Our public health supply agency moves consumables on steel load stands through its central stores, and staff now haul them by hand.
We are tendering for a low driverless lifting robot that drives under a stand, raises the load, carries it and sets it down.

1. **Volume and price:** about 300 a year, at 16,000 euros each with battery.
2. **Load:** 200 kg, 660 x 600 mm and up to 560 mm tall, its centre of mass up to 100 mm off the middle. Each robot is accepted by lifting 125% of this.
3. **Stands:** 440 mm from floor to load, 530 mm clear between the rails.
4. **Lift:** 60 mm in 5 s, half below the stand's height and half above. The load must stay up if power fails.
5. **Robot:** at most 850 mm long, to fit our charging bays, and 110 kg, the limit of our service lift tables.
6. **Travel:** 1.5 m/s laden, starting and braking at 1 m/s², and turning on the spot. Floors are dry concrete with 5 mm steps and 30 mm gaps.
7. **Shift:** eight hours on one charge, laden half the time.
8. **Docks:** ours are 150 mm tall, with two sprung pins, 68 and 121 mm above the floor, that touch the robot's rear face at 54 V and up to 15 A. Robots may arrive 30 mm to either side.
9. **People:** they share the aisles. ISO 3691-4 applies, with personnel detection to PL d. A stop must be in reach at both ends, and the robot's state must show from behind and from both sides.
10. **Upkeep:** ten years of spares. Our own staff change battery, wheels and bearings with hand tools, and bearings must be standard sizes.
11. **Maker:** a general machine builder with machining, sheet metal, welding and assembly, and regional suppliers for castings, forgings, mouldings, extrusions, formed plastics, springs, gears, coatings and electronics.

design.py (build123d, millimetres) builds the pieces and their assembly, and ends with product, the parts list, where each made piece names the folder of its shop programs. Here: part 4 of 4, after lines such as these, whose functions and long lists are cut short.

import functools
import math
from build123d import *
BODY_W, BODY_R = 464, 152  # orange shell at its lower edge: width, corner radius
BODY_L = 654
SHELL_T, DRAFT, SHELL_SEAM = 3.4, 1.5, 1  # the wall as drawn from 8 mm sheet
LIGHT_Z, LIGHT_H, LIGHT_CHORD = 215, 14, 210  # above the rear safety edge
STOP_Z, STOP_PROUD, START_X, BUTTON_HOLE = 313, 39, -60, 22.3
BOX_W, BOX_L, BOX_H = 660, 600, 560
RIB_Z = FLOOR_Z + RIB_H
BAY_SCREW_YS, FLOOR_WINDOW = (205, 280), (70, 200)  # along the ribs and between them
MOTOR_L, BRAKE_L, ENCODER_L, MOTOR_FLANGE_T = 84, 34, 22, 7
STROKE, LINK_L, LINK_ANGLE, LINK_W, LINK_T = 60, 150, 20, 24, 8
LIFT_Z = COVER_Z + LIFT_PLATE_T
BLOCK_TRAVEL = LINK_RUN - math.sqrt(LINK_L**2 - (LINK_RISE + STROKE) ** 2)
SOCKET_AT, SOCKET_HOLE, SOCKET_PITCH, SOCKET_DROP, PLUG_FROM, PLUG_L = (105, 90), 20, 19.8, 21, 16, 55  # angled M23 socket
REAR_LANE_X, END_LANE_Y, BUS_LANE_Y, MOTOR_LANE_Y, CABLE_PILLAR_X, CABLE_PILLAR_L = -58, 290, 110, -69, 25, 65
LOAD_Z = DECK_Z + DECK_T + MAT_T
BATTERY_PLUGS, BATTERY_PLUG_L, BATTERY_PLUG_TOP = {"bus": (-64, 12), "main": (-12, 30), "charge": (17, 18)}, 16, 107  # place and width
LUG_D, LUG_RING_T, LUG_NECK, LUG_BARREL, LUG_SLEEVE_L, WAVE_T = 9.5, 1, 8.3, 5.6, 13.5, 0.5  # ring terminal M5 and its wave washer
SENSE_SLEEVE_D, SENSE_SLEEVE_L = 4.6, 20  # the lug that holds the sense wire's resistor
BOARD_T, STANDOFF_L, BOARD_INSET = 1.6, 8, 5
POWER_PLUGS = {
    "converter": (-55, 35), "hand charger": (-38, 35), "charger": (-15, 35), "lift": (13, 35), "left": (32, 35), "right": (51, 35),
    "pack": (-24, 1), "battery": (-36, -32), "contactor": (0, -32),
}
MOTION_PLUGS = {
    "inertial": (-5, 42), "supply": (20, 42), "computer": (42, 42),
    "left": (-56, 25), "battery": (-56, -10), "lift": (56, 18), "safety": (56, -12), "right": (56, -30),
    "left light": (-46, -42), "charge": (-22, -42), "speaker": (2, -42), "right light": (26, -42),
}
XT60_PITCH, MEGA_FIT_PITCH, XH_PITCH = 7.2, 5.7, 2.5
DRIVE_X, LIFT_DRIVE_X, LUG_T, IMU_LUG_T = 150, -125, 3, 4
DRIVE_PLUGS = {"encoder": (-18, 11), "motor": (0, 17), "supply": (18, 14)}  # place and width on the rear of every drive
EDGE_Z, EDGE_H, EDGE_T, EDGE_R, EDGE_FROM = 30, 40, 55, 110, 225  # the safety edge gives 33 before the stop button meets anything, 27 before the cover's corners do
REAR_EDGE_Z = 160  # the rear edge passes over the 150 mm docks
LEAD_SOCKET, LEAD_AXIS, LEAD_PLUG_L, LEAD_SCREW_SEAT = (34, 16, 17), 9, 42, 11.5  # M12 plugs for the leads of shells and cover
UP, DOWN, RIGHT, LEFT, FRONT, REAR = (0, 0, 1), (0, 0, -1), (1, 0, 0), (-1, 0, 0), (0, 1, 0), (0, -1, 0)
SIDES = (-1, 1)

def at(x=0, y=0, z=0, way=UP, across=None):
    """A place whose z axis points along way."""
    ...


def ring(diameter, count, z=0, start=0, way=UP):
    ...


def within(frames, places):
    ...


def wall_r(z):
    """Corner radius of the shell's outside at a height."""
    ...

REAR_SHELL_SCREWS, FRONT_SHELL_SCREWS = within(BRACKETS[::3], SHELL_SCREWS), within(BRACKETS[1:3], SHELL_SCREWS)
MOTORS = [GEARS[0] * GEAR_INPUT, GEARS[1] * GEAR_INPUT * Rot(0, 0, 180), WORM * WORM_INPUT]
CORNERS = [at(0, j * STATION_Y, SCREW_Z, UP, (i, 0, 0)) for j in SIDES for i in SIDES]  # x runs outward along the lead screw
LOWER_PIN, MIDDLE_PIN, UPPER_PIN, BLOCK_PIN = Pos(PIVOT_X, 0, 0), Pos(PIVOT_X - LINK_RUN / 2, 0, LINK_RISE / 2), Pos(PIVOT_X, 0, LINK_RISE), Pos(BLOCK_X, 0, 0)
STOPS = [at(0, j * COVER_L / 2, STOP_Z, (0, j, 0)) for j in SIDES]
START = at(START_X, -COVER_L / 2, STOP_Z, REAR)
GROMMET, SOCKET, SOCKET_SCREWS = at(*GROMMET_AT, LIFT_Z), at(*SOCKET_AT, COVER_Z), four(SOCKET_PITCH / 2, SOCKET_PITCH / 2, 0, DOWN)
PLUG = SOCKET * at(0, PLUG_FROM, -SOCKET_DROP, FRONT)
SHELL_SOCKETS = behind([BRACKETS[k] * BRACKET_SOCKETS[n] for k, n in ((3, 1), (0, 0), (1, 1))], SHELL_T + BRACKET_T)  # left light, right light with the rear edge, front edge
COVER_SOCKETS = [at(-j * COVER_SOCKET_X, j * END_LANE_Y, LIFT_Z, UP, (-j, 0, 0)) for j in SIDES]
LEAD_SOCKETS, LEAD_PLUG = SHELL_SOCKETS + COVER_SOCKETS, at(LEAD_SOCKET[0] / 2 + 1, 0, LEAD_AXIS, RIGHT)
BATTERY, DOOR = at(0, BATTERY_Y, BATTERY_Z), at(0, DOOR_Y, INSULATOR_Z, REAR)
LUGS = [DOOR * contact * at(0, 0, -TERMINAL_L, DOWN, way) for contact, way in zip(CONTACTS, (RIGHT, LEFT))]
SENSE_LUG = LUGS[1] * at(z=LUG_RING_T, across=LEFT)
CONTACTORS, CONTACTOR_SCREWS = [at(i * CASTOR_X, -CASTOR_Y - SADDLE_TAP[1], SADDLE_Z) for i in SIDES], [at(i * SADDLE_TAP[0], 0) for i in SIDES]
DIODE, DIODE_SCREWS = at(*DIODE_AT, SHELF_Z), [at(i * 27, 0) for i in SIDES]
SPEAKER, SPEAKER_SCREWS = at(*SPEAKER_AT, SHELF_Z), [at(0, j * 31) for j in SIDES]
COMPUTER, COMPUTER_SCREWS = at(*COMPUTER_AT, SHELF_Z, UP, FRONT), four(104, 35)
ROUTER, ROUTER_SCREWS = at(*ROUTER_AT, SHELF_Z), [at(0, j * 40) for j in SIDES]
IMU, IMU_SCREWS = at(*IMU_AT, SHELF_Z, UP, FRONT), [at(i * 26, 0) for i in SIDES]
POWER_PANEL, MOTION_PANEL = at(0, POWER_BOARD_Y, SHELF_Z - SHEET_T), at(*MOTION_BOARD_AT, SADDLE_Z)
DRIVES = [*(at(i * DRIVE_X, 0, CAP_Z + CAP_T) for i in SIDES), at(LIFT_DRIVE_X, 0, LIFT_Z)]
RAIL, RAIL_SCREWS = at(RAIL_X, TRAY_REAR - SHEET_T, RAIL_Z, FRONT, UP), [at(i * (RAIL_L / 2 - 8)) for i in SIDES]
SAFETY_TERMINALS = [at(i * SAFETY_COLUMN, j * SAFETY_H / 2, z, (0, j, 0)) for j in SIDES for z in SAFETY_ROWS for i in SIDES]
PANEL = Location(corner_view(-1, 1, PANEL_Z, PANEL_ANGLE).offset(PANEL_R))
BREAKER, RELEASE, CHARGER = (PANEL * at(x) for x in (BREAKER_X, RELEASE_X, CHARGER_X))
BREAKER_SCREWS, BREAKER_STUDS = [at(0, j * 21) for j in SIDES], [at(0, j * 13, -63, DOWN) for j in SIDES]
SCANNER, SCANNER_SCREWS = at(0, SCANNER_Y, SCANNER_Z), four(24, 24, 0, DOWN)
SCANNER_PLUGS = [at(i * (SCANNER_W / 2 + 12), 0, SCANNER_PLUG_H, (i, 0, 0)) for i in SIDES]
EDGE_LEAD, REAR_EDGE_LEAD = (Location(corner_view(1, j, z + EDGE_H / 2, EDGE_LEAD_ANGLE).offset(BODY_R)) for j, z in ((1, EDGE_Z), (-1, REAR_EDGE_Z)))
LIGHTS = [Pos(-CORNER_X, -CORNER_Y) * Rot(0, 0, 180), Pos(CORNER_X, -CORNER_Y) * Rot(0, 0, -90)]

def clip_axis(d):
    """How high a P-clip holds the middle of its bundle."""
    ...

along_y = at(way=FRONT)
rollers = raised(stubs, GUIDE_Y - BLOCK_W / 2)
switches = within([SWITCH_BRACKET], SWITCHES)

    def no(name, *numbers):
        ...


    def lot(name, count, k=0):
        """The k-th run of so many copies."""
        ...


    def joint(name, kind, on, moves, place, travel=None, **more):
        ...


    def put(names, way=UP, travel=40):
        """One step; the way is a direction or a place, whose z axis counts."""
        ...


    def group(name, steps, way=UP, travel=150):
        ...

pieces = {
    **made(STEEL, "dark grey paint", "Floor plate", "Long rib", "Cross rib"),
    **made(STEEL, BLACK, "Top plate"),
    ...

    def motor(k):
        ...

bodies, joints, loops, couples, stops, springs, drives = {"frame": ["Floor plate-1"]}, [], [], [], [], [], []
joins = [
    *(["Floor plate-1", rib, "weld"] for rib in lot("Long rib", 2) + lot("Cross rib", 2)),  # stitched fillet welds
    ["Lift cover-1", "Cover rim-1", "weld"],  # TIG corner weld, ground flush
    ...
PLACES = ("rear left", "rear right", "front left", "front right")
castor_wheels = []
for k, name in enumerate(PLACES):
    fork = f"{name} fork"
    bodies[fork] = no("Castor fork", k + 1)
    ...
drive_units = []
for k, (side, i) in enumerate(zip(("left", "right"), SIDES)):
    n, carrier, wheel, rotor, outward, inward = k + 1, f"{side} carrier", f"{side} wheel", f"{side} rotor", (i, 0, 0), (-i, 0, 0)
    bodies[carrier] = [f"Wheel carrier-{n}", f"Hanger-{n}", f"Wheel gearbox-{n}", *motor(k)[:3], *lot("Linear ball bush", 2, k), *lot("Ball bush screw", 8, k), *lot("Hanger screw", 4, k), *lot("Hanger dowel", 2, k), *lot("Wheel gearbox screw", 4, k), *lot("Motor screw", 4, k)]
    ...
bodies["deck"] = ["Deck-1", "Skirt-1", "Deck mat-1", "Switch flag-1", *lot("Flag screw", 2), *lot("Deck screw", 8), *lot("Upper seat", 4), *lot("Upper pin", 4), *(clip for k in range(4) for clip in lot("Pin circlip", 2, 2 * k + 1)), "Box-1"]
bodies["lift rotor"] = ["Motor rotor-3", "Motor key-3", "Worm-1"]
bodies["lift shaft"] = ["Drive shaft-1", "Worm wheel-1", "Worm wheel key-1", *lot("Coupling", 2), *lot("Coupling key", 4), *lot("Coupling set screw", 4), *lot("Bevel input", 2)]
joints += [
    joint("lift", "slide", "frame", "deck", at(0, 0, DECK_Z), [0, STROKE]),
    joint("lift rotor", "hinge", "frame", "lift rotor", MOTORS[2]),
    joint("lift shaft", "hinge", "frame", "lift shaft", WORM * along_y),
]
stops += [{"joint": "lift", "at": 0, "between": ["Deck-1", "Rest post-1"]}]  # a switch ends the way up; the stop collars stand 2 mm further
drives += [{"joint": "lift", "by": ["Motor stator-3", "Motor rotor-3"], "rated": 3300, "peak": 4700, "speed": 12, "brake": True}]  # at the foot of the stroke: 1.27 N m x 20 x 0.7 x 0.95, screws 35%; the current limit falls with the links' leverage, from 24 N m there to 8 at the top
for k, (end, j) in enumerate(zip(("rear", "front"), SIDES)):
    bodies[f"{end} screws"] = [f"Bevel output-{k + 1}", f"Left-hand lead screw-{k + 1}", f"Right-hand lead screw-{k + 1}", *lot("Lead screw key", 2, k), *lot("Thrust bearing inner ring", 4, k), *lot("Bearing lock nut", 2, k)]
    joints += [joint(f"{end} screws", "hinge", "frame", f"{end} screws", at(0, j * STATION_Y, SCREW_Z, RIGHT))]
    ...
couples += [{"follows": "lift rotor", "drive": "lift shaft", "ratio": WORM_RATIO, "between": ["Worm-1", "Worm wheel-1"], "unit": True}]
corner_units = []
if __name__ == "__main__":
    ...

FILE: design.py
    for k, (name, corner) in enumerate(zip(PLACES, CORNERS)):
        n, hand, slider, long, short = k + 1, ("Left-hand", "Right-hand")[k % 2], f"{name} block", f"{name} long links", f"{name} short links"
        screw, nut = f"{hand} lead screw-{k // 2 + 1}", f"{hand} lead nut-{k // 2 + 1}"
        outward, inward, sides = corner * at(way=RIGHT), corner * at(way=LEFT), [corner * at(way=(0, j, 0)) for j in SIDES]
        bodies[slider] = [f"Moving block-{n}", nut, f"Nut shim-{n}", *lot("Lead nut screw", 4, k), *lot("Stub axle", 2, k), *lot("Guide wheel inner ring", 2, k), *lot("Guide wheel circlip", 2, k)]
        bodies[long] = [*lot("Long link", 2, k), *lot("Long link bush", 4, k), f"Middle pin-{n}"]
        bodies[short] = [*lot("Short link", 2, k), *lot("Short link bush", 4, k)]
        joints += [
            joint(slider, "slide", "frame", slider, corner * BLOCK_PIN * at(way=RIGHT), [0, BLOCK_TRAVEL]),
            joint(long, "hinge", "deck", long, corner * UPPER_PIN * along_y),
            joint(short, "hinge", "frame", short, corner * LOWER_PIN * along_y),
        ]
        loops += [{"between": [long, other], "at": (corner * pin).position, "axis": FRONT} for other, pin in ((slider, BLOCK_PIN), (short, MIDDLE_PIN))]
        steps = [
            put(screw),
            *group(f"{name} bearing cap", [put(f"Bearing cap-{n}"), put(f"Stop collar-{n}", inward)], outward, 60),
            *(put([f"Thrust bearing inner ring-{2 * k + m}", f"Thrust bearing outer ring-{2 * k + m}"], outward) for m in (1, 2)),
            put(f"Bearing lock nut-{n}", outward),
            put(f"Lower seat-{n}", outward),
            put(lot("Bearing cap screw", 4, k), inward),
            *group(slider, [put(f"Moving block-{n}"), put(f"Nut shim-{n}", inward), put(nut, inward), put(lot("Lead nut screw", 4, k), inward), *(put(f"Stub axle-{2 * k + m + 1}", sides[m]) for m in (0, 1))], inward, 90),
            put(f"Lead screw key-{n}"),
            put(f"Lower pin-{n}", sides[0], 80),
            put(f"Middle pin-{n}"),
            *group(f"{name} upper pivot", [put(f"Upper seat-{n}"), put(f"Upper pin-{n}", sides[0], 90)], UP, 40),
        ]
        for m in (0, 1):
            c, roller = 2 * k + m + 1, f"{name} guide wheel {m + 1}"
            bodies[roller] = [f"Guide wheel outer ring-{c}"]
            joints += [joint(roller, "hinge", slider, roller, rollers[c - 1])]
            steps += [
                *group(f"short link {c}", [put(f"Short link-{c}"), put(no("Short link bush", 4 * k + m + 1, 4 * k + m + 3), sides[1 - m])], sides[m], 40),
                *group(f"long link {c}", [put(f"Long link-{c}"), put(no("Long link bush", 4 * k + m + 1, 4 * k + m + 3), sides[1 - m])], sides[m], 40),
                put([f"Guide wheel inner ring-{c}", f"Guide wheel outer ring-{c}"], sides[m]),
                put([f"Guide wheel circlip-{c}", *no("Pin circlip", 4 * k + m + 1, 4 * k + m + 3)], sides[m]),
                put(f"Wheel guide-{c}", sides[m]),
            ]
        corner_units += [*group(f"{name} linkage", steps, outward, 40), put(lot("Drive train dowel", 2, k + 2), DOWN), put(lot("Lower seat screw", 4, k) + lot("Guide screw", 4, k), DOWN)]

    # ---- Order of assembly; the leads of cover and shells are plugged in just before these are closed
    behind_panel = PANEL * at(way=DOWN)
    order = [
        put("Floor plate-1"), put(lot("Long rib", 2)), put(lot("Cross rib", 2)),
        *(step for k, name in enumerate(PLACES) for step in group(f"{name} castor", [
            put(f"Castor seat-{k + 1}"), put([f"Castor plate-{k + 1}", f"Castor fork-{k + 1}", *lot("Castor wheel", 2, k)], DOWN, 100), put(lot("Castor screw", 4, k), DOWN)], UP, 100)),
        put(lot("Castor seat screw", 16), DOWN),
        put(lot("Shell bracket", 4)), put(lot("Shell bracket screw", 8)),
        *(put(f"Lead {part}-{k + 1}", place) for k, place in enumerate(SHELL_SOCKETS) for part in ("socket", "socket screw")),
        put(lot("Guide rod", 4) + lot("Cap post", 2) + lot("Upright", 4)), put(lot("Floor screw", 10), DOWN),
        put(lot("Stop sleeve", 4), UP, 190), put(lot("Sleeve set screw", 2), LEFT, 60), put(lot("Sleeve set screw", 2, 1), RIGHT, 60), put(lot("Stop washer", 4), UP, 170),
        *drive_units,
        put(lot("Suspension spring", 4), UP, 80),
        *(step for k, side in enumerate(("Left", "Right")) for step in group(f"{side.lower()} cap", [
            put(f"{side} cap plate-1"), put(lot("Buffer", 2, k), DOWN), put(f"Servo drive-{k + 1}"), put(lot("Servo drive screw", 4, k))], UP, 60)),
        put(lot("Cap plate screw", 6)),
        put("Converter-1", UP, 80), put(lot("Converter screw", 4)),
        put(lot("Contactor", 2), UP, 100), put(lot("Contactor screw", 4)),
        put(lot("Battery pad", 2)),
        *group("battery box", [
            put("Battery box-1"), put(lot("Clinch nut", 12) + lot("Board standoff", 4), DOWN), put(lot("Clinch nut", 4, 3), FRONT, 20),
            put(lot("Battery pad", 2, 1), DOWN), put(lot("Battery foam", 2), REAR),
            put(["Power board-1", "Charge diode-1", "Speaker-1", "Navigation computer-1", "Inertial unit-1", "Wireless router-1"], UP, 60),
            put(lot("Board screw", 4) + lot("Shelf unit screw", 10) + lot("Inertial unit screw", 2), UP, 60),
        ], UP, 240),
        put(lot("Battery box screw", 4), UP, 220),
        *group("tray", [
            put("Electronics tray-1"), put(no("Clinch nut", 21, 22) + lot("Board standoff", 4, 1) + lot("Levelling stud", 3), DOWN), put(no("Clinch nut", 23, 24), REAR),
            put("Rail-1", FRONT), put(lot("Rail screw", 2), FRONT),
        ], UP, 170),
        put(lot("Tray screw", 4)),
        put("Main breaker-1", behind_panel, 20), put(lot("Breaker screw", 2), PANEL),
        put(["Brake release-1", "Charger socket-1"], PANEL, 50), put(["Brake release nut-1", "Charger socket nut-1"], behind_panel), put("Brake release contacts-1", behind_panel, 20),
        put("End clamp-1", UP, 80), put("Safety controller-1", UP, 150), put("End clamp-2", UP, 80),
        put("Motion board-1", UP, 80), put(lot("Board screw", 4, 1)),
        put(lot("Levelling nut", 3)),
        *group("scanner", [put("Scanner bracket-1"), put(["Laser scanner-1", "Scanner window-1"]), put(lot("Scanner screw", 4), DOWN)], UP, 120),
        put(lot("Levelling lock nut", 3)),
        put(lot("Shade pillar", 4)), put("Scanner shade-1", UP, 100), put(lot("Shade screw", 4)),
        *group("chassis top", [put("Top plate-1"), put(lot("Lift dowel", 2))], UP, 40), put(lot("Top plate screw", 4)),
        *group("lift", [
            put("Lift plate-1"), put("Grommet-1"), put("Lift socket-1", DOWN), put(lot("Lift socket screw", 4), DOWN),
            *group("lift drive", [
                put(["Worm gearbox-1", "Worm-1", "Worm wheel-1"]),
                *group("lift motor", [put(motor(2)), put("Motor key-3", REAR)], RIGHT, 50), put(lot("Motor screw", 4, 2), RIGHT),
                *group("keyed shaft", [put("Drive shaft-1"), put(["Worm wheel key-1", *lot("Coupling key", 2)])], FRONT, 170),
                *(step for k, way in enumerate((REAR, FRONT)) for step in (
                    put(f"Coupling-{k + 1}", way),
                    *group(f"bevel gearbox {k + 1}", [put([f"Bevel {part}-{k + 1}" for part in ("gearbox", "input", "output")]), put(f"Coupling key-{k + 3}")], way, 40))),
                put(lot("Coupling set screw", 4), LEFT),
            ], UP, 60),
            put(lot("Worm gearbox nut", 2), REAR, 20), put(lot("Worm gearbox nut", 2, 1), FRONT, 20),
            put(lot("Drive train dowel", 4), DOWN), put(lot("Worm gearbox screw", 4) + lot("Bevel gearbox screw", 8), DOWN),
            *corner_units,
            put(lot("Rest post", 4)), put(lot("Rest post screw", 4), DOWN),
            *group("end switches", [put("Switch bracket-1"), put(lot("Proximity switch", 2), FRONT), put(lot("Proximity switch screw", 4), FRONT), put(lot("Proximity switch nut", 4), REAR)], UP, 110),
            put(lot("Switch bracket screw", 2)),
            put("Servo drive-3"), put(lot("Servo drive screw", 4, 2)),
            put(no("Lead socket", 4, 5)), put(no("Lead socket screw", 4, 5)),
            put("Cable pillar-1"), *(put([f"{size} P-clip {part}-{n}" for part in ("band", "liner")]) for size, count in (("Small", 5), ("Large", 1)) for n in range(1, count + 1)), put(lot("P-clip screw", 6)),
        ], UP, 60),
        put(lot("Lift bolt", 4)), put("Lift plug-1", FRONT, 20),
        put("Skirt-1", UP, 90),
        *group("deck", [put("Deck-1"), put("Switch flag-1", DOWN), put(lot("Flag screw", 2), DOWN), put("Deck mat-1")], UP, 120),
        put(lot("Deck screw", 8)),
        *({"put": [f"Lead plug-{k + 1}"], "path": [[0, 0, -12], [0, 25 * j, 0], [40 * i, 0, 0]]} for k, (i, j) in enumerate(((-1, -1), (1, -1), (1, 1)))),
        *(put(f"Lead plug-{k + 4}", place * LEAD_PLUG, 15) for k, place in enumerate(COVER_SOCKETS)),
        *group("cover", [
            put("Lift cover-1"), put("Cover rim-1"),
            *(step for k, (out, back) in enumerate(((REAR, FRONT), (FRONT, REAR))) for step in (
                put([f"Emergency stop body-{k + 1}", f"Emergency stop head-{k + 1}"], out), put(f"Emergency stop nut-{k + 1}", back), put(f"Emergency stop contacts-{k + 1}", back))),
            put("Start button-1", REAR, 50), put("Start button nut-1", FRONT, 50),
        ], UP, 160),
        put(lot("Cover screw", 4), LEFT), put(lot("Cover screw", 4, 1), RIGHT),
        put("Battery-1", REAR, 450),
        *group("retainer", [
            put("Battery retainer-1"), put(lot("Clinch nut", 4, 4), FRONT), put(lot("Retainer buffer", 2), FRONT), put(lot("Retainer buffer screw", 2), REAR),
            *group("contacts", [put("Contact block-1"), put(lot("Charging contact", 2), REAR), put(lot("Contact screw", 4) + lot("Contact terminal", 2), FRONT)], REAR, 40),
            put(lot("Contact block screw", 4), REAR),
            *(put([f"Ring lug-{n}", f"Ring lug sleeve-{n}"], FRONT, 20) for n in (1, 2)), put(["Sense lug-1", "Sense lug sleeve-1"], FRONT, 20), put(lot("Terminal washer", 2), FRONT, 20), put(lot("Terminal screw", 2), FRONT, 20),
        ], REAR, 80),
        put(lot("Retainer screw", 4), REAR),
        *group("rear shell", [put("Rear shell-1"), put("Rear safety edge-1", REAR, 90), *(put(f"Light {part}-{k + 1}", (-i, 1, 0)) for k, i in enumerate(SIDES) for part in ("diffuser", "tape"))], REAR, 340),
        *group("front shell", [put("Front shell-1"), put("Safety edge-1", FRONT, 90)], FRONT, 340),
        *(put(f"Shell screw-{k + 1}", place) for k, place in enumerate(REAR_SHELL_SCREWS + FRONT_SHELL_SCREWS)),
        put("Box-1"),
    ]

    # ---- Cables; their ties and the plugs on the boards' leads are left out
    # Rails
    #   48 V bus     battery, 20 Ah, through the 40 A main breaker on the service panel to the power board; 6 mm2 cores
    #   48 V drives  from the bus through the right contactor, 50 A, which a 940 ohm precharge path bridges; a 15 A fuse and 2 x 2.5 mm2 for each servo drive
    #   48 V charge  contacts, left contactor, blocking diode, 20 A fuse, the battery's charge port. The diode keeps the battery's voltage off the contacts,
    #                so the sense wire sees the dock alone, and the motion board closes that contactor only while it does; 22 kilohm in its lug hold a fault to 3 mA
    #   48 V by hand the charger socket on the service panel, 10 A fuse, the battery's charge port. No charger reaches the bus but through the main breaker
    #   24 V         converter, 10 A, behind a 7.5 A fuse; to the motion board, 5 A fuse, which shares it out; the thin leads lie behind a 1.1 A resettable fuse
    #   24 V brakes  from safe outputs of the safety controller, in each drive's stop cable; 1 A
    #   5 V, 3.3 V   regulators on the motion board, 0.5 A: controller and inertial unit
    # Loads and inputs
    #   three motors and their brakes   each on its own servo drive (15 A, peak 35 A; the motor takes 10 A, peak 30 A), by the motor cable
    #   three encoders                  the same drive, by the encoder cable; the wheels' drives pass the signals on in their stop cables
    #   servo drives, computer          CAN and 24 V from the motion board, one cable each
    #   router, the scanner's data      Ethernet from the computer, which also feeds the router
    #   scanner                         24 V and the choice of field from the safety controller, and two safe outputs back
    #   stop buttons, safety edges      two channels each to the safety controller; the rear edge's share the right light's plug and cable, and cross the motion board on tracks of their own
    #   safety controller               24 V and the reset from the motion board, and its state back; a quick-stop line and two torque channels to each drive
    #   brake release                   a key switch, two channels to the safety controller. From standstill it keeps the torque off and frees the wheels' brakes;
    #                                   a stop button, a safety edge or more than 0.3 m/s applies them again, until the key is turned anew
    #   charger socket's pilot          to the safety controller, which keeps the torque off and the brakes on while a plug is in
    #   lift switches                   24 V inputs of the motion board
    #   start button                    one pole is an input and resets the safety controller, the other wakes the battery
    #   battery's management board      CAN and wake line from the motion board
    #   lights, speaker, charge coil    low-side outputs of the motion board
    # Every stop is an SS1: the motors brake at 1 m/s2 into the battery (laden, 11 N m and 150 N a wheel), and the safety controller watches the ramp. At standstill, or if
    # the ramp is missed, it takes off both torque channels, the brakes' rail and the drives' contactor, whose mirror contact is read back before a reset.
    # So the brakes only hold; at the start of each shift each motor pulls 1 N m against its brake to prove it.
    # At 1.5 m/s the protective field reaches 1.6 m past the safety edge: 0.2 m to respond, 1.13 m to brake, and a margin. Bends are held to 0.25 m/s2 sideways, ramps to 0.7 m/s.
    # Under a rack, on the spot and backing on to the dock it allows 0.1 m/s: 6 mm for the edge to switch, 13 to respond and 5 to brake, of the 27 that each edge gives.
    # The battery slides out behind the rear shell, with its three plugs and the retainer's four screws undone; the retainer is lifted aside on its leads.
    # The power board lies over the battery, the motion board behind the front shell.
    # The lift comes off the chassis with two plugs undone: its lead on the power board, and the M23 plug that carries all its signals.
    # The leads of shells and cover end in M12 plugs, with loops long enough to hold a shell 200 mm off and to lift the cover over the deck.
    def cable(d, colour, start, first, *corners, last, end, sprung=None):
        """From terminal to terminal: first and last are the straights in front of them; each corner is a bend of 3.5 d.
        A sprung cable leaves a carrier, and flexes between the middles of its first two bends."""
        path = [start.position, (start * Pos(0, 0, first)).position, *map(Vector, corners), (end * Pos(0, 0, last)).position, end.position]
        way = [(path[0], start.z_axis.direction)]
        for a, b, c in zip(path, path[1:], path[2:]):
            into, out, r = (b - a).normalized(), (c - b).normalized(), 3.5 * d
            half = math.radians(into.get_angle(out) / 2)
            if half > 0.01:
                way += [(b - into * r * math.tan(half), into), (b + (out - into).normalized() * r * (1 / math.cos(half) - 1), (into + out).normalized()), (b + out * r * math.tan(half), out)]
        way += [(path[-1], -end.z_axis.direction)]
        bodies = ["frame"] * len(way)
        if sprung:
            way, bodies = way[:3] + way[5:], [sprung] * 3 + bodies[5:]
        return {"d": d, "finish": f"{colour} rubber", "through": [[body, point, heading] for body, (point, heading) in zip(bodies, way)]}

    def power_plug(name, pole=0):
        (x, y), pitch = POWER_PLUGS[name], MEGA_FIT_PITCH if name == "charger" else XT60_PITCH
        return POWER_PANEL * at(x + pole * pitch / 2, y, STANDOFF_L + BOARD_T)

    def motion_plug(name):
        return MOTION_PANEL * at(*MOTION_PLUGS[name], STANDOFF_L + BOARD_T)

    def drive_plug(k, name):
        return DRIVES[k] * at(DRIVE_PLUGS[name][0], -59, 18, REAR)

    def battery_plug(name, pole=0):
        return BATTERY * at(BATTERY_PLUGS[name][0] + 8 * pole, -BATTERY_PLUG_L / 2, BATTERY_PLUG_TOP)

    def lead_end(k, aside=0):
        return LEAD_SOCKETS[k] * LEAD_PLUG * at(aside, 0, LEAD_PLUG_L)

    SIDE_LANE_X, LIFT_LANE_Z, MOTOR_LANE_Z = 90, LIFT_Z + clip_axis(4), LIFT_Z + CABLE_PILLAR_L + clip_axis(12)
    breaker_out, breaker_in = within([BREAKER], BREAKER_STUDS)
    (charge_in, charge_out), (drives_in, drives_out) = ([place * at(i * 10, 0, 62) for i in SIDES] for place in CONTACTORS)
    charge_coil, drives_coil = (place * at(-5 * i, 22, 38, (-i, 0, 0)) for place, i in zip(CONTACTORS, SIDES))
    anode, cathode = (DIODE * at(i * 12, 0, 28) for i in SIDES)
    converter_in, converter_out = (at(i * 20, BAY_SCREW_YS[0] - 18, RIB_Z + 14, REAR) for i in SIDES)
    bus_plugs, stop_plugs = (within(DRIVES, [at(x, 59, 18, FRONT)]) for x in (0, 18))
    computer_plugs = {name: COMPUTER * at(x, 55.5, 26.5, FRONT) for name, x in (("router", -57), ("bus", 57), ("scanner", 75))}
    scanner_network, scanner_outputs = within([SCANNER], SCANNER_PLUGS)
    safety_plugs = {name: RAIL * SAFETY_TERMINALS[k] for name, k in (("motion", 0), ("left", 1), ("contactor", 2), ("release", 3), ("charger", 5), ("edge", 7), ("right", 8), ("lift", 9), ("scanner", 10))}
    charger_poles, charger_pilot = (CHARGER * at(0, y, -18, DOWN) for y in (-3, 6))
    socket_leads, plug_leads = within([SOCKET], ring(10.4, 6)), [PLUG * at(i * 4, 0, PLUG_L) for i in SIDES]
    fixed_leads = within(LEAD_SOCKETS, [at(-LEAD_SOCKET[0] / 2, 0, LEAD_AXIS, LEFT)])
    lower_contact, upper_contact = within(LUGS, [at(LUG_NECK + 5.4, 0, LUG_BARREL / 2, RIGHT)])
    sense_lead = SENSE_LUG * at(LUG_NECK + SENSE_SLEEVE_L, 0, SENSE_SLEEVE_D / 2 - 0.5, RIGHT)
    light_leads = [light * Pos(0, 0, LIGHT_Z) * Rot(0, 0, turn) * at(wall_r(LIGHT_Z) - SHELL_T - 5.7, 0, 0, LEFT) for light, turn in zip(LIGHTS, (10, 80))]
    stop_leads = [stop * at(-j * 9.85, 0, -38, (-j, 0, 0)) for stop, j in zip(STOPS, SIDES)]
    motor_plugs, encoder_plugs = within(MOTORS, [at(42, 0, 16 - MOTOR_L, RIGHT)]), within(MOTORS, [at(42, 0, -128.5, RIGHT)])

    cables = [
        # 48 V
        cable(5, "red", battery_plug("main", -1), 24, (-76, -287, 183), (-76, 159, 183), last=30, end=breaker_in),
        cable(5, "red", breaker_out, 56, (-82, 148, 184), (-82, -172, 184), (-71, -220, 210), (-33, -220, 210), last=35, end=power_plug("battery", 1)),
        cable(5, "black", battery_plug("main", 1), 17, (-4, -256, 213), last=36, end=power_plug("battery", -1)),
        cable(5, "red", power_plug("contactor", -1), 51, (59, -265, 203), last=38, end=drives_out),
        cable(5, "red", power_plug("contactor", 1), 43, (58, -265, 197), last=32, end=drives_in),
        cable(5, "red", upper_contact, 28, (-42, -294, 192), (-150, -294, 192), last=17, end=charge_in),
        cable(5, "red", charge_out, 21, (-130, -212, 186), (-105, -212, 218), (-105, -138, 218), last=21, end=anode),
        cable(5, "red", cathode, 22, last=42, end=power_plug("charger", 1)),
        cable(5, "black", lower_contact, 27, (41, -285, 119), (22, -285, 230), (22, -196, 230), last=52, end=power_plug("charger", -1)),
        cable(6, "orange", charger_poles, 90, (-84, -189, 143), (-84, -189, 217), last=41, end=power_plug("hand charger")),
        cable(7, "orange", power_plug("pack"), 35, (17, -223, 225), last=67, end=battery_plug("charge")),
        cable(6, "orange", power_plug("converter"), 42, (-55, -142, 219), (-96, -142, 206), (-96, 128, 206), (-96, 128, 62), last=59, end=converter_in),
        cable(6, "orange", power_plug("left"), 37, (27, -160, 227), last=101, end=drive_plug(0, "supply")),
        cable(6, "orange", power_plug("right"), 21, (51, -189, 227), (171, -189, 227), last=98, end=drive_plug(1, "supply")),
        cable(6, "orange", power_plug("lift"), 78, (13, -102, 264), (-107, -102, 264), last=30, end=drive_plug(2, "supply")),
        # Motors, brakes and encoders
        *(cable(7, "orange", MOTORS[k] * at(36, 11 * i, 16 - MOTOR_L, (0, i, 0)), 30, (179 * i, -226, 194), (172 * i, -211, 241), last=40, end=drive_plug(k, "motor"), sprung=f"{side} carrier")
          for k, (side, i) in enumerate(zip(("left", "right"), SIDES))),
        *(cable(5, "green", encoder_plugs[k], 36, (DRIVE_X * i - 14, -125, 248), last=22, end=drive_plug(k, "encoder"), sprung=f"{side} carrier")
          for k, (side, i) in enumerate(zip(("left", "right"), SIDES))),
        cable(7, "orange", motor_plugs[2], 27, (60, MOTOR_LANE_Y, MOTOR_LANE_Z - 2.5), (-60, MOTOR_LANE_Y, MOTOR_LANE_Z - 2.5), (LIFT_DRIVE_X, -122, 356), last=63, end=drive_plug(2, "motor")),
        cable(5, "green", encoder_plugs[2], 20, (135, MOTOR_LANE_Y, 366), (60, MOTOR_LANE_Y, MOTOR_LANE_Z + 3.5), (-10, MOTOR_LANE_Y, MOTOR_LANE_Z + 3.5), (-143, -79, 368), last=20, end=drive_plug(2, "encoder")),
        # 24 V, bus and network
        cable(5, "red", converter_out, 60, (-3, 127, 105), (-3, 139, 139), last=34, end=motion_plug("supply")),
        cable(4, "purple", motion_plug("computer"), 12, (19, 227, 169), (-82, 227, 169), (-82, 85, 169), last=24, end=computer_plugs["bus"]),
        cable(4, "purple", motion_plug("left"), 24, (-83, 210, 154), (-83, 134, 154), (-150, 134, 154), last=75, end=bus_plugs[0]),
        cable(4, "purple", motion_plug("right"), 23, (33, 133, 142), last=74, end=bus_plugs[1]),
        cable(6, "purple", plug_leads[0], 25, (33, 186, 249), (33, 171, 215), (33, 171, 161), last=40, end=motion_plug("lift")),
        cable(4, "purple", battery_plug("bus"), 19, (-75, -272, 178), (-75, 175, 178), last=27, end=motion_plug("battery")),
        cable(4.5, "blue", scanner_network, 17, (-87, 276, 149), (-87, 85, 149), last=21, end=computer_plugs["scanner"]),
        cable(4.5, "blue", ROUTER * at(0, 20, 38), 20, (22, 101, 227), (-90, 101, 205), (-90, -29, 205), last=22, end=computer_plugs["router"]),
        cable(3, "grey", IMU * at(0, -24, 9, REAR), 19, (99, 120, 178), (-28, 120, 178), last=48, end=motion_plug("inertial")),

        cable(4, "purple", bus_plugs[2], BUS_LANE_Y - 59, (-75, BUS_LANE_Y, LIFT_LANE_Z), (40, BUS_LANE_Y, LIFT_LANE_Z), (76, 104, 298), last=28, end=socket_leads[2]),
        # Stop circuit
        cable(4, "grey", motion_plug("safety"), 29, last=29, end=safety_plugs["motion"]),
        cable(4, "yellow", drives_coil, 51, (84, 134, 141), (44, 134, 126), (44, 227, 126), last=8, end=safety_plugs["contactor"]),
        cable(5, "yellow", stop_plugs[0], 6, (-132, 172, 202), (26, 172, 202), (26, 172, 156), last=42, end=safety_plugs["left"]),
        cable(5, "yellow", stop_plugs[1], 113, (187, 172, 134), last=22, end=safety_plugs["right"]),
        cable(5, "yellow", plug_leads[1], 21, (193, 182, 249), (193, 172, 229), (193, 172, 156), last=24, end=safety_plugs["lift"]),
        cable(5, "yellow", scanner_outputs, 25, (86, 274, 112), (189, 274, 112), last=21, end=safety_plugs["scanner"]),
        cable(3, "yellow", RELEASE * at(0, 0, -47, DOWN), 28, (-127, 231, 165), (42, 231, 165), last=19, end=safety_plugs["release"]),
        cable(3, "yellow", charger_pilot, 38, (-124, 231, 161), (40, 231, 161), last=22, end=safety_plugs["charger"]),
        cable(3, "yellow", fixed_leads[2], 14, (209, 173, 221), (209, 173, 169), (209, 211, 169), last=14, end=safety_plugs["edge"]),
        cable(4, "yellow", stop_plugs[2], SOCKET_AT[1] - 59, (-70, SOCKET_AT[1], LIFT_LANE_Z), (50, SOCKET_AT[1], LIFT_LANE_Z), (76, SOCKET_AT[1], 298), last=28, end=socket_leads[3]),
        cable(3, "yellow", EDGE_LEAD * at(0, 0, wall_r(EDGE_Z + EDGE_H / 2) - BODY_R, DOWN), 12, (205, 235, 97), (208, 212, 97), (208, 212, 44), (208, 190, 44), (208, 190, 97), (208, 168, 97), (208, 168, 44),
              last=85, end=lead_end(2)),
        cable(4, "yellow", stop_leads[0], 165, last=55, end=lead_end(3, 2)),
        cable(4, "yellow", stop_leads[1], 165, last=55, end=lead_end(4)),
        cable(4, "yellow", fixed_leads[3], 14, (0, -END_LANE_Y, LIFT_LANE_Z), (REAR_LANE_X, -END_LANE_Y, LIFT_LANE_Z), (REAR_LANE_X, 70, LIFT_LANE_Z), (50, 70, LIFT_LANE_Z), (76, 74, 298), last=28, end=socket_leads[4]),
        cable(4, "yellow", fixed_leads[4], 14, (0, END_LANE_Y, LIFT_LANE_Z), (SIDE_LANE_X, END_LANE_Y, LIFT_LANE_Z), (SIDE_LANE_X, 140, LIFT_LANE_Z), (104, 118, 300), last=30, end=socket_leads[1]),
        # Switches, lights and speaker
        cable(3, "grey", charge_coil, 52, (-83, -231, 138), (-83, 143, 138), last=22, end=motion_plug("charge") * Pos(-XH_PITCH / 2, 0, 0)),
        cable(1.8, "grey", sense_lead, 10, (38, -289, 131), (38, -289, 234), (100, -289, 211), (100, 100, 211), (-42, 100, 211), last=38, end=motion_plug("charge") * Pos(XH_PITCH, 0, 0)),
        cable(1.8, "red", SPEAKER * at(25, 0, 17, RIGHT), 27, (97, 120, 186), (-22, 120, 186), last=67, end=motion_plug("speaker") * Pos(-XH_PITCH / 2, 0, 0)),
        cable(1.8, "black", SPEAKER * at(25, 0, 14, RIGHT), 29, (99, 120, 183), (-20, 120, 183), last=68, end=motion_plug("speaker") * Pos(XH_PITCH / 2, 0, 0)),
        cable(3, "white", fixed_leads[0], 21, (-171, -131, 211), (-95, -131, 211), (-95, 133, 211), (-95, 133, 156), (-69, 133, 156), last=14, end=motion_plug("left light")),
        cable(3, "white", fixed_leads[1], 16, (158, -130, 212), (99, -130, 212), (99, -130, 189), (99, 122, 189), (3, 122, 189), last=27, end=motion_plug("right light")),
        cable(3, "grey", START * at(0, 0, -37, DOWN), 12, (START_X, -261, 345), (190, -292, 345), last=70, end=lead_end(3, -2)),
        cable(3, "black", switches[0] * at(36, 0, 9, RIGHT), 14, (108, 50, 298), last=28, end=socket_leads[5]),
        cable(3, "black", switches[1] * at(36, 0, 9, RIGHT), 20, (118, -88, 304), (118, 60, 304), last=34, end=socket_leads[0]),
        *(cable(3, "white", light_leads[k], 14, (199 * i, -225, 150), (199 * i, -225, 65), last=65, end=lead_end(k, 2 * k)) for k, i in enumerate(SIDES)),
        cable(3, "yellow", REAR_EDGE_LEAD * at(0, 0, wall_r(REAR_EDGE_Z + EDGE_H / 2) - BODY_R, DOWN), 12, (198, -243, 50), (217, -188, 50), (217, -188, 100), (217, -166, 100), (217, -166, 50),
              last=80, end=lead_end(1, -2)),
    ]

    product = {
        "name": "Under-rack lifting robot",
        "yearly": 300,
        "pieces": pieces,
        "bodies": bodies,
        "joins": joins,
        "joints": joints,
        "stops": stops,
        "loops": loops,
        "couples": couples,
        "springs": springs,
        "drives": drives,
        "tools": [{"on": "Deck mat-1", "at": [0, 0, LOAD_Z], "payload_kg": 200}],
        "rolls": {"along": FRONT, "wheels": [["left wheel", "Wheel tread-1"], ["right wheel", "Wheel tread-2"], *castor_wheels]},
        "carries": [{"on": ["Deck mat-1"], "newtons": 1960}],
        "cables": cables,
        "order": order,
        "show": [{"move": {"lift": STROKE}, "seconds": 2}, {"move": {"roll": 600}, "seconds": 1.5}, {"move": {"lift": 0}, "seconds": 2}, {"move": {"roll": 0}, "seconds": 1.5}],
        "spec": {"size": [BOX_W, BODY_L + 2 * EDGE_T, None], "grams": 98000, "volts": 48, "watts": 110, "run_hours": 8},  # estimates: 90 kg for the robot, 8 for the box; the mean power of a shift, half of it laden; always laden and driving, a charge lasts under 6 hours
    }
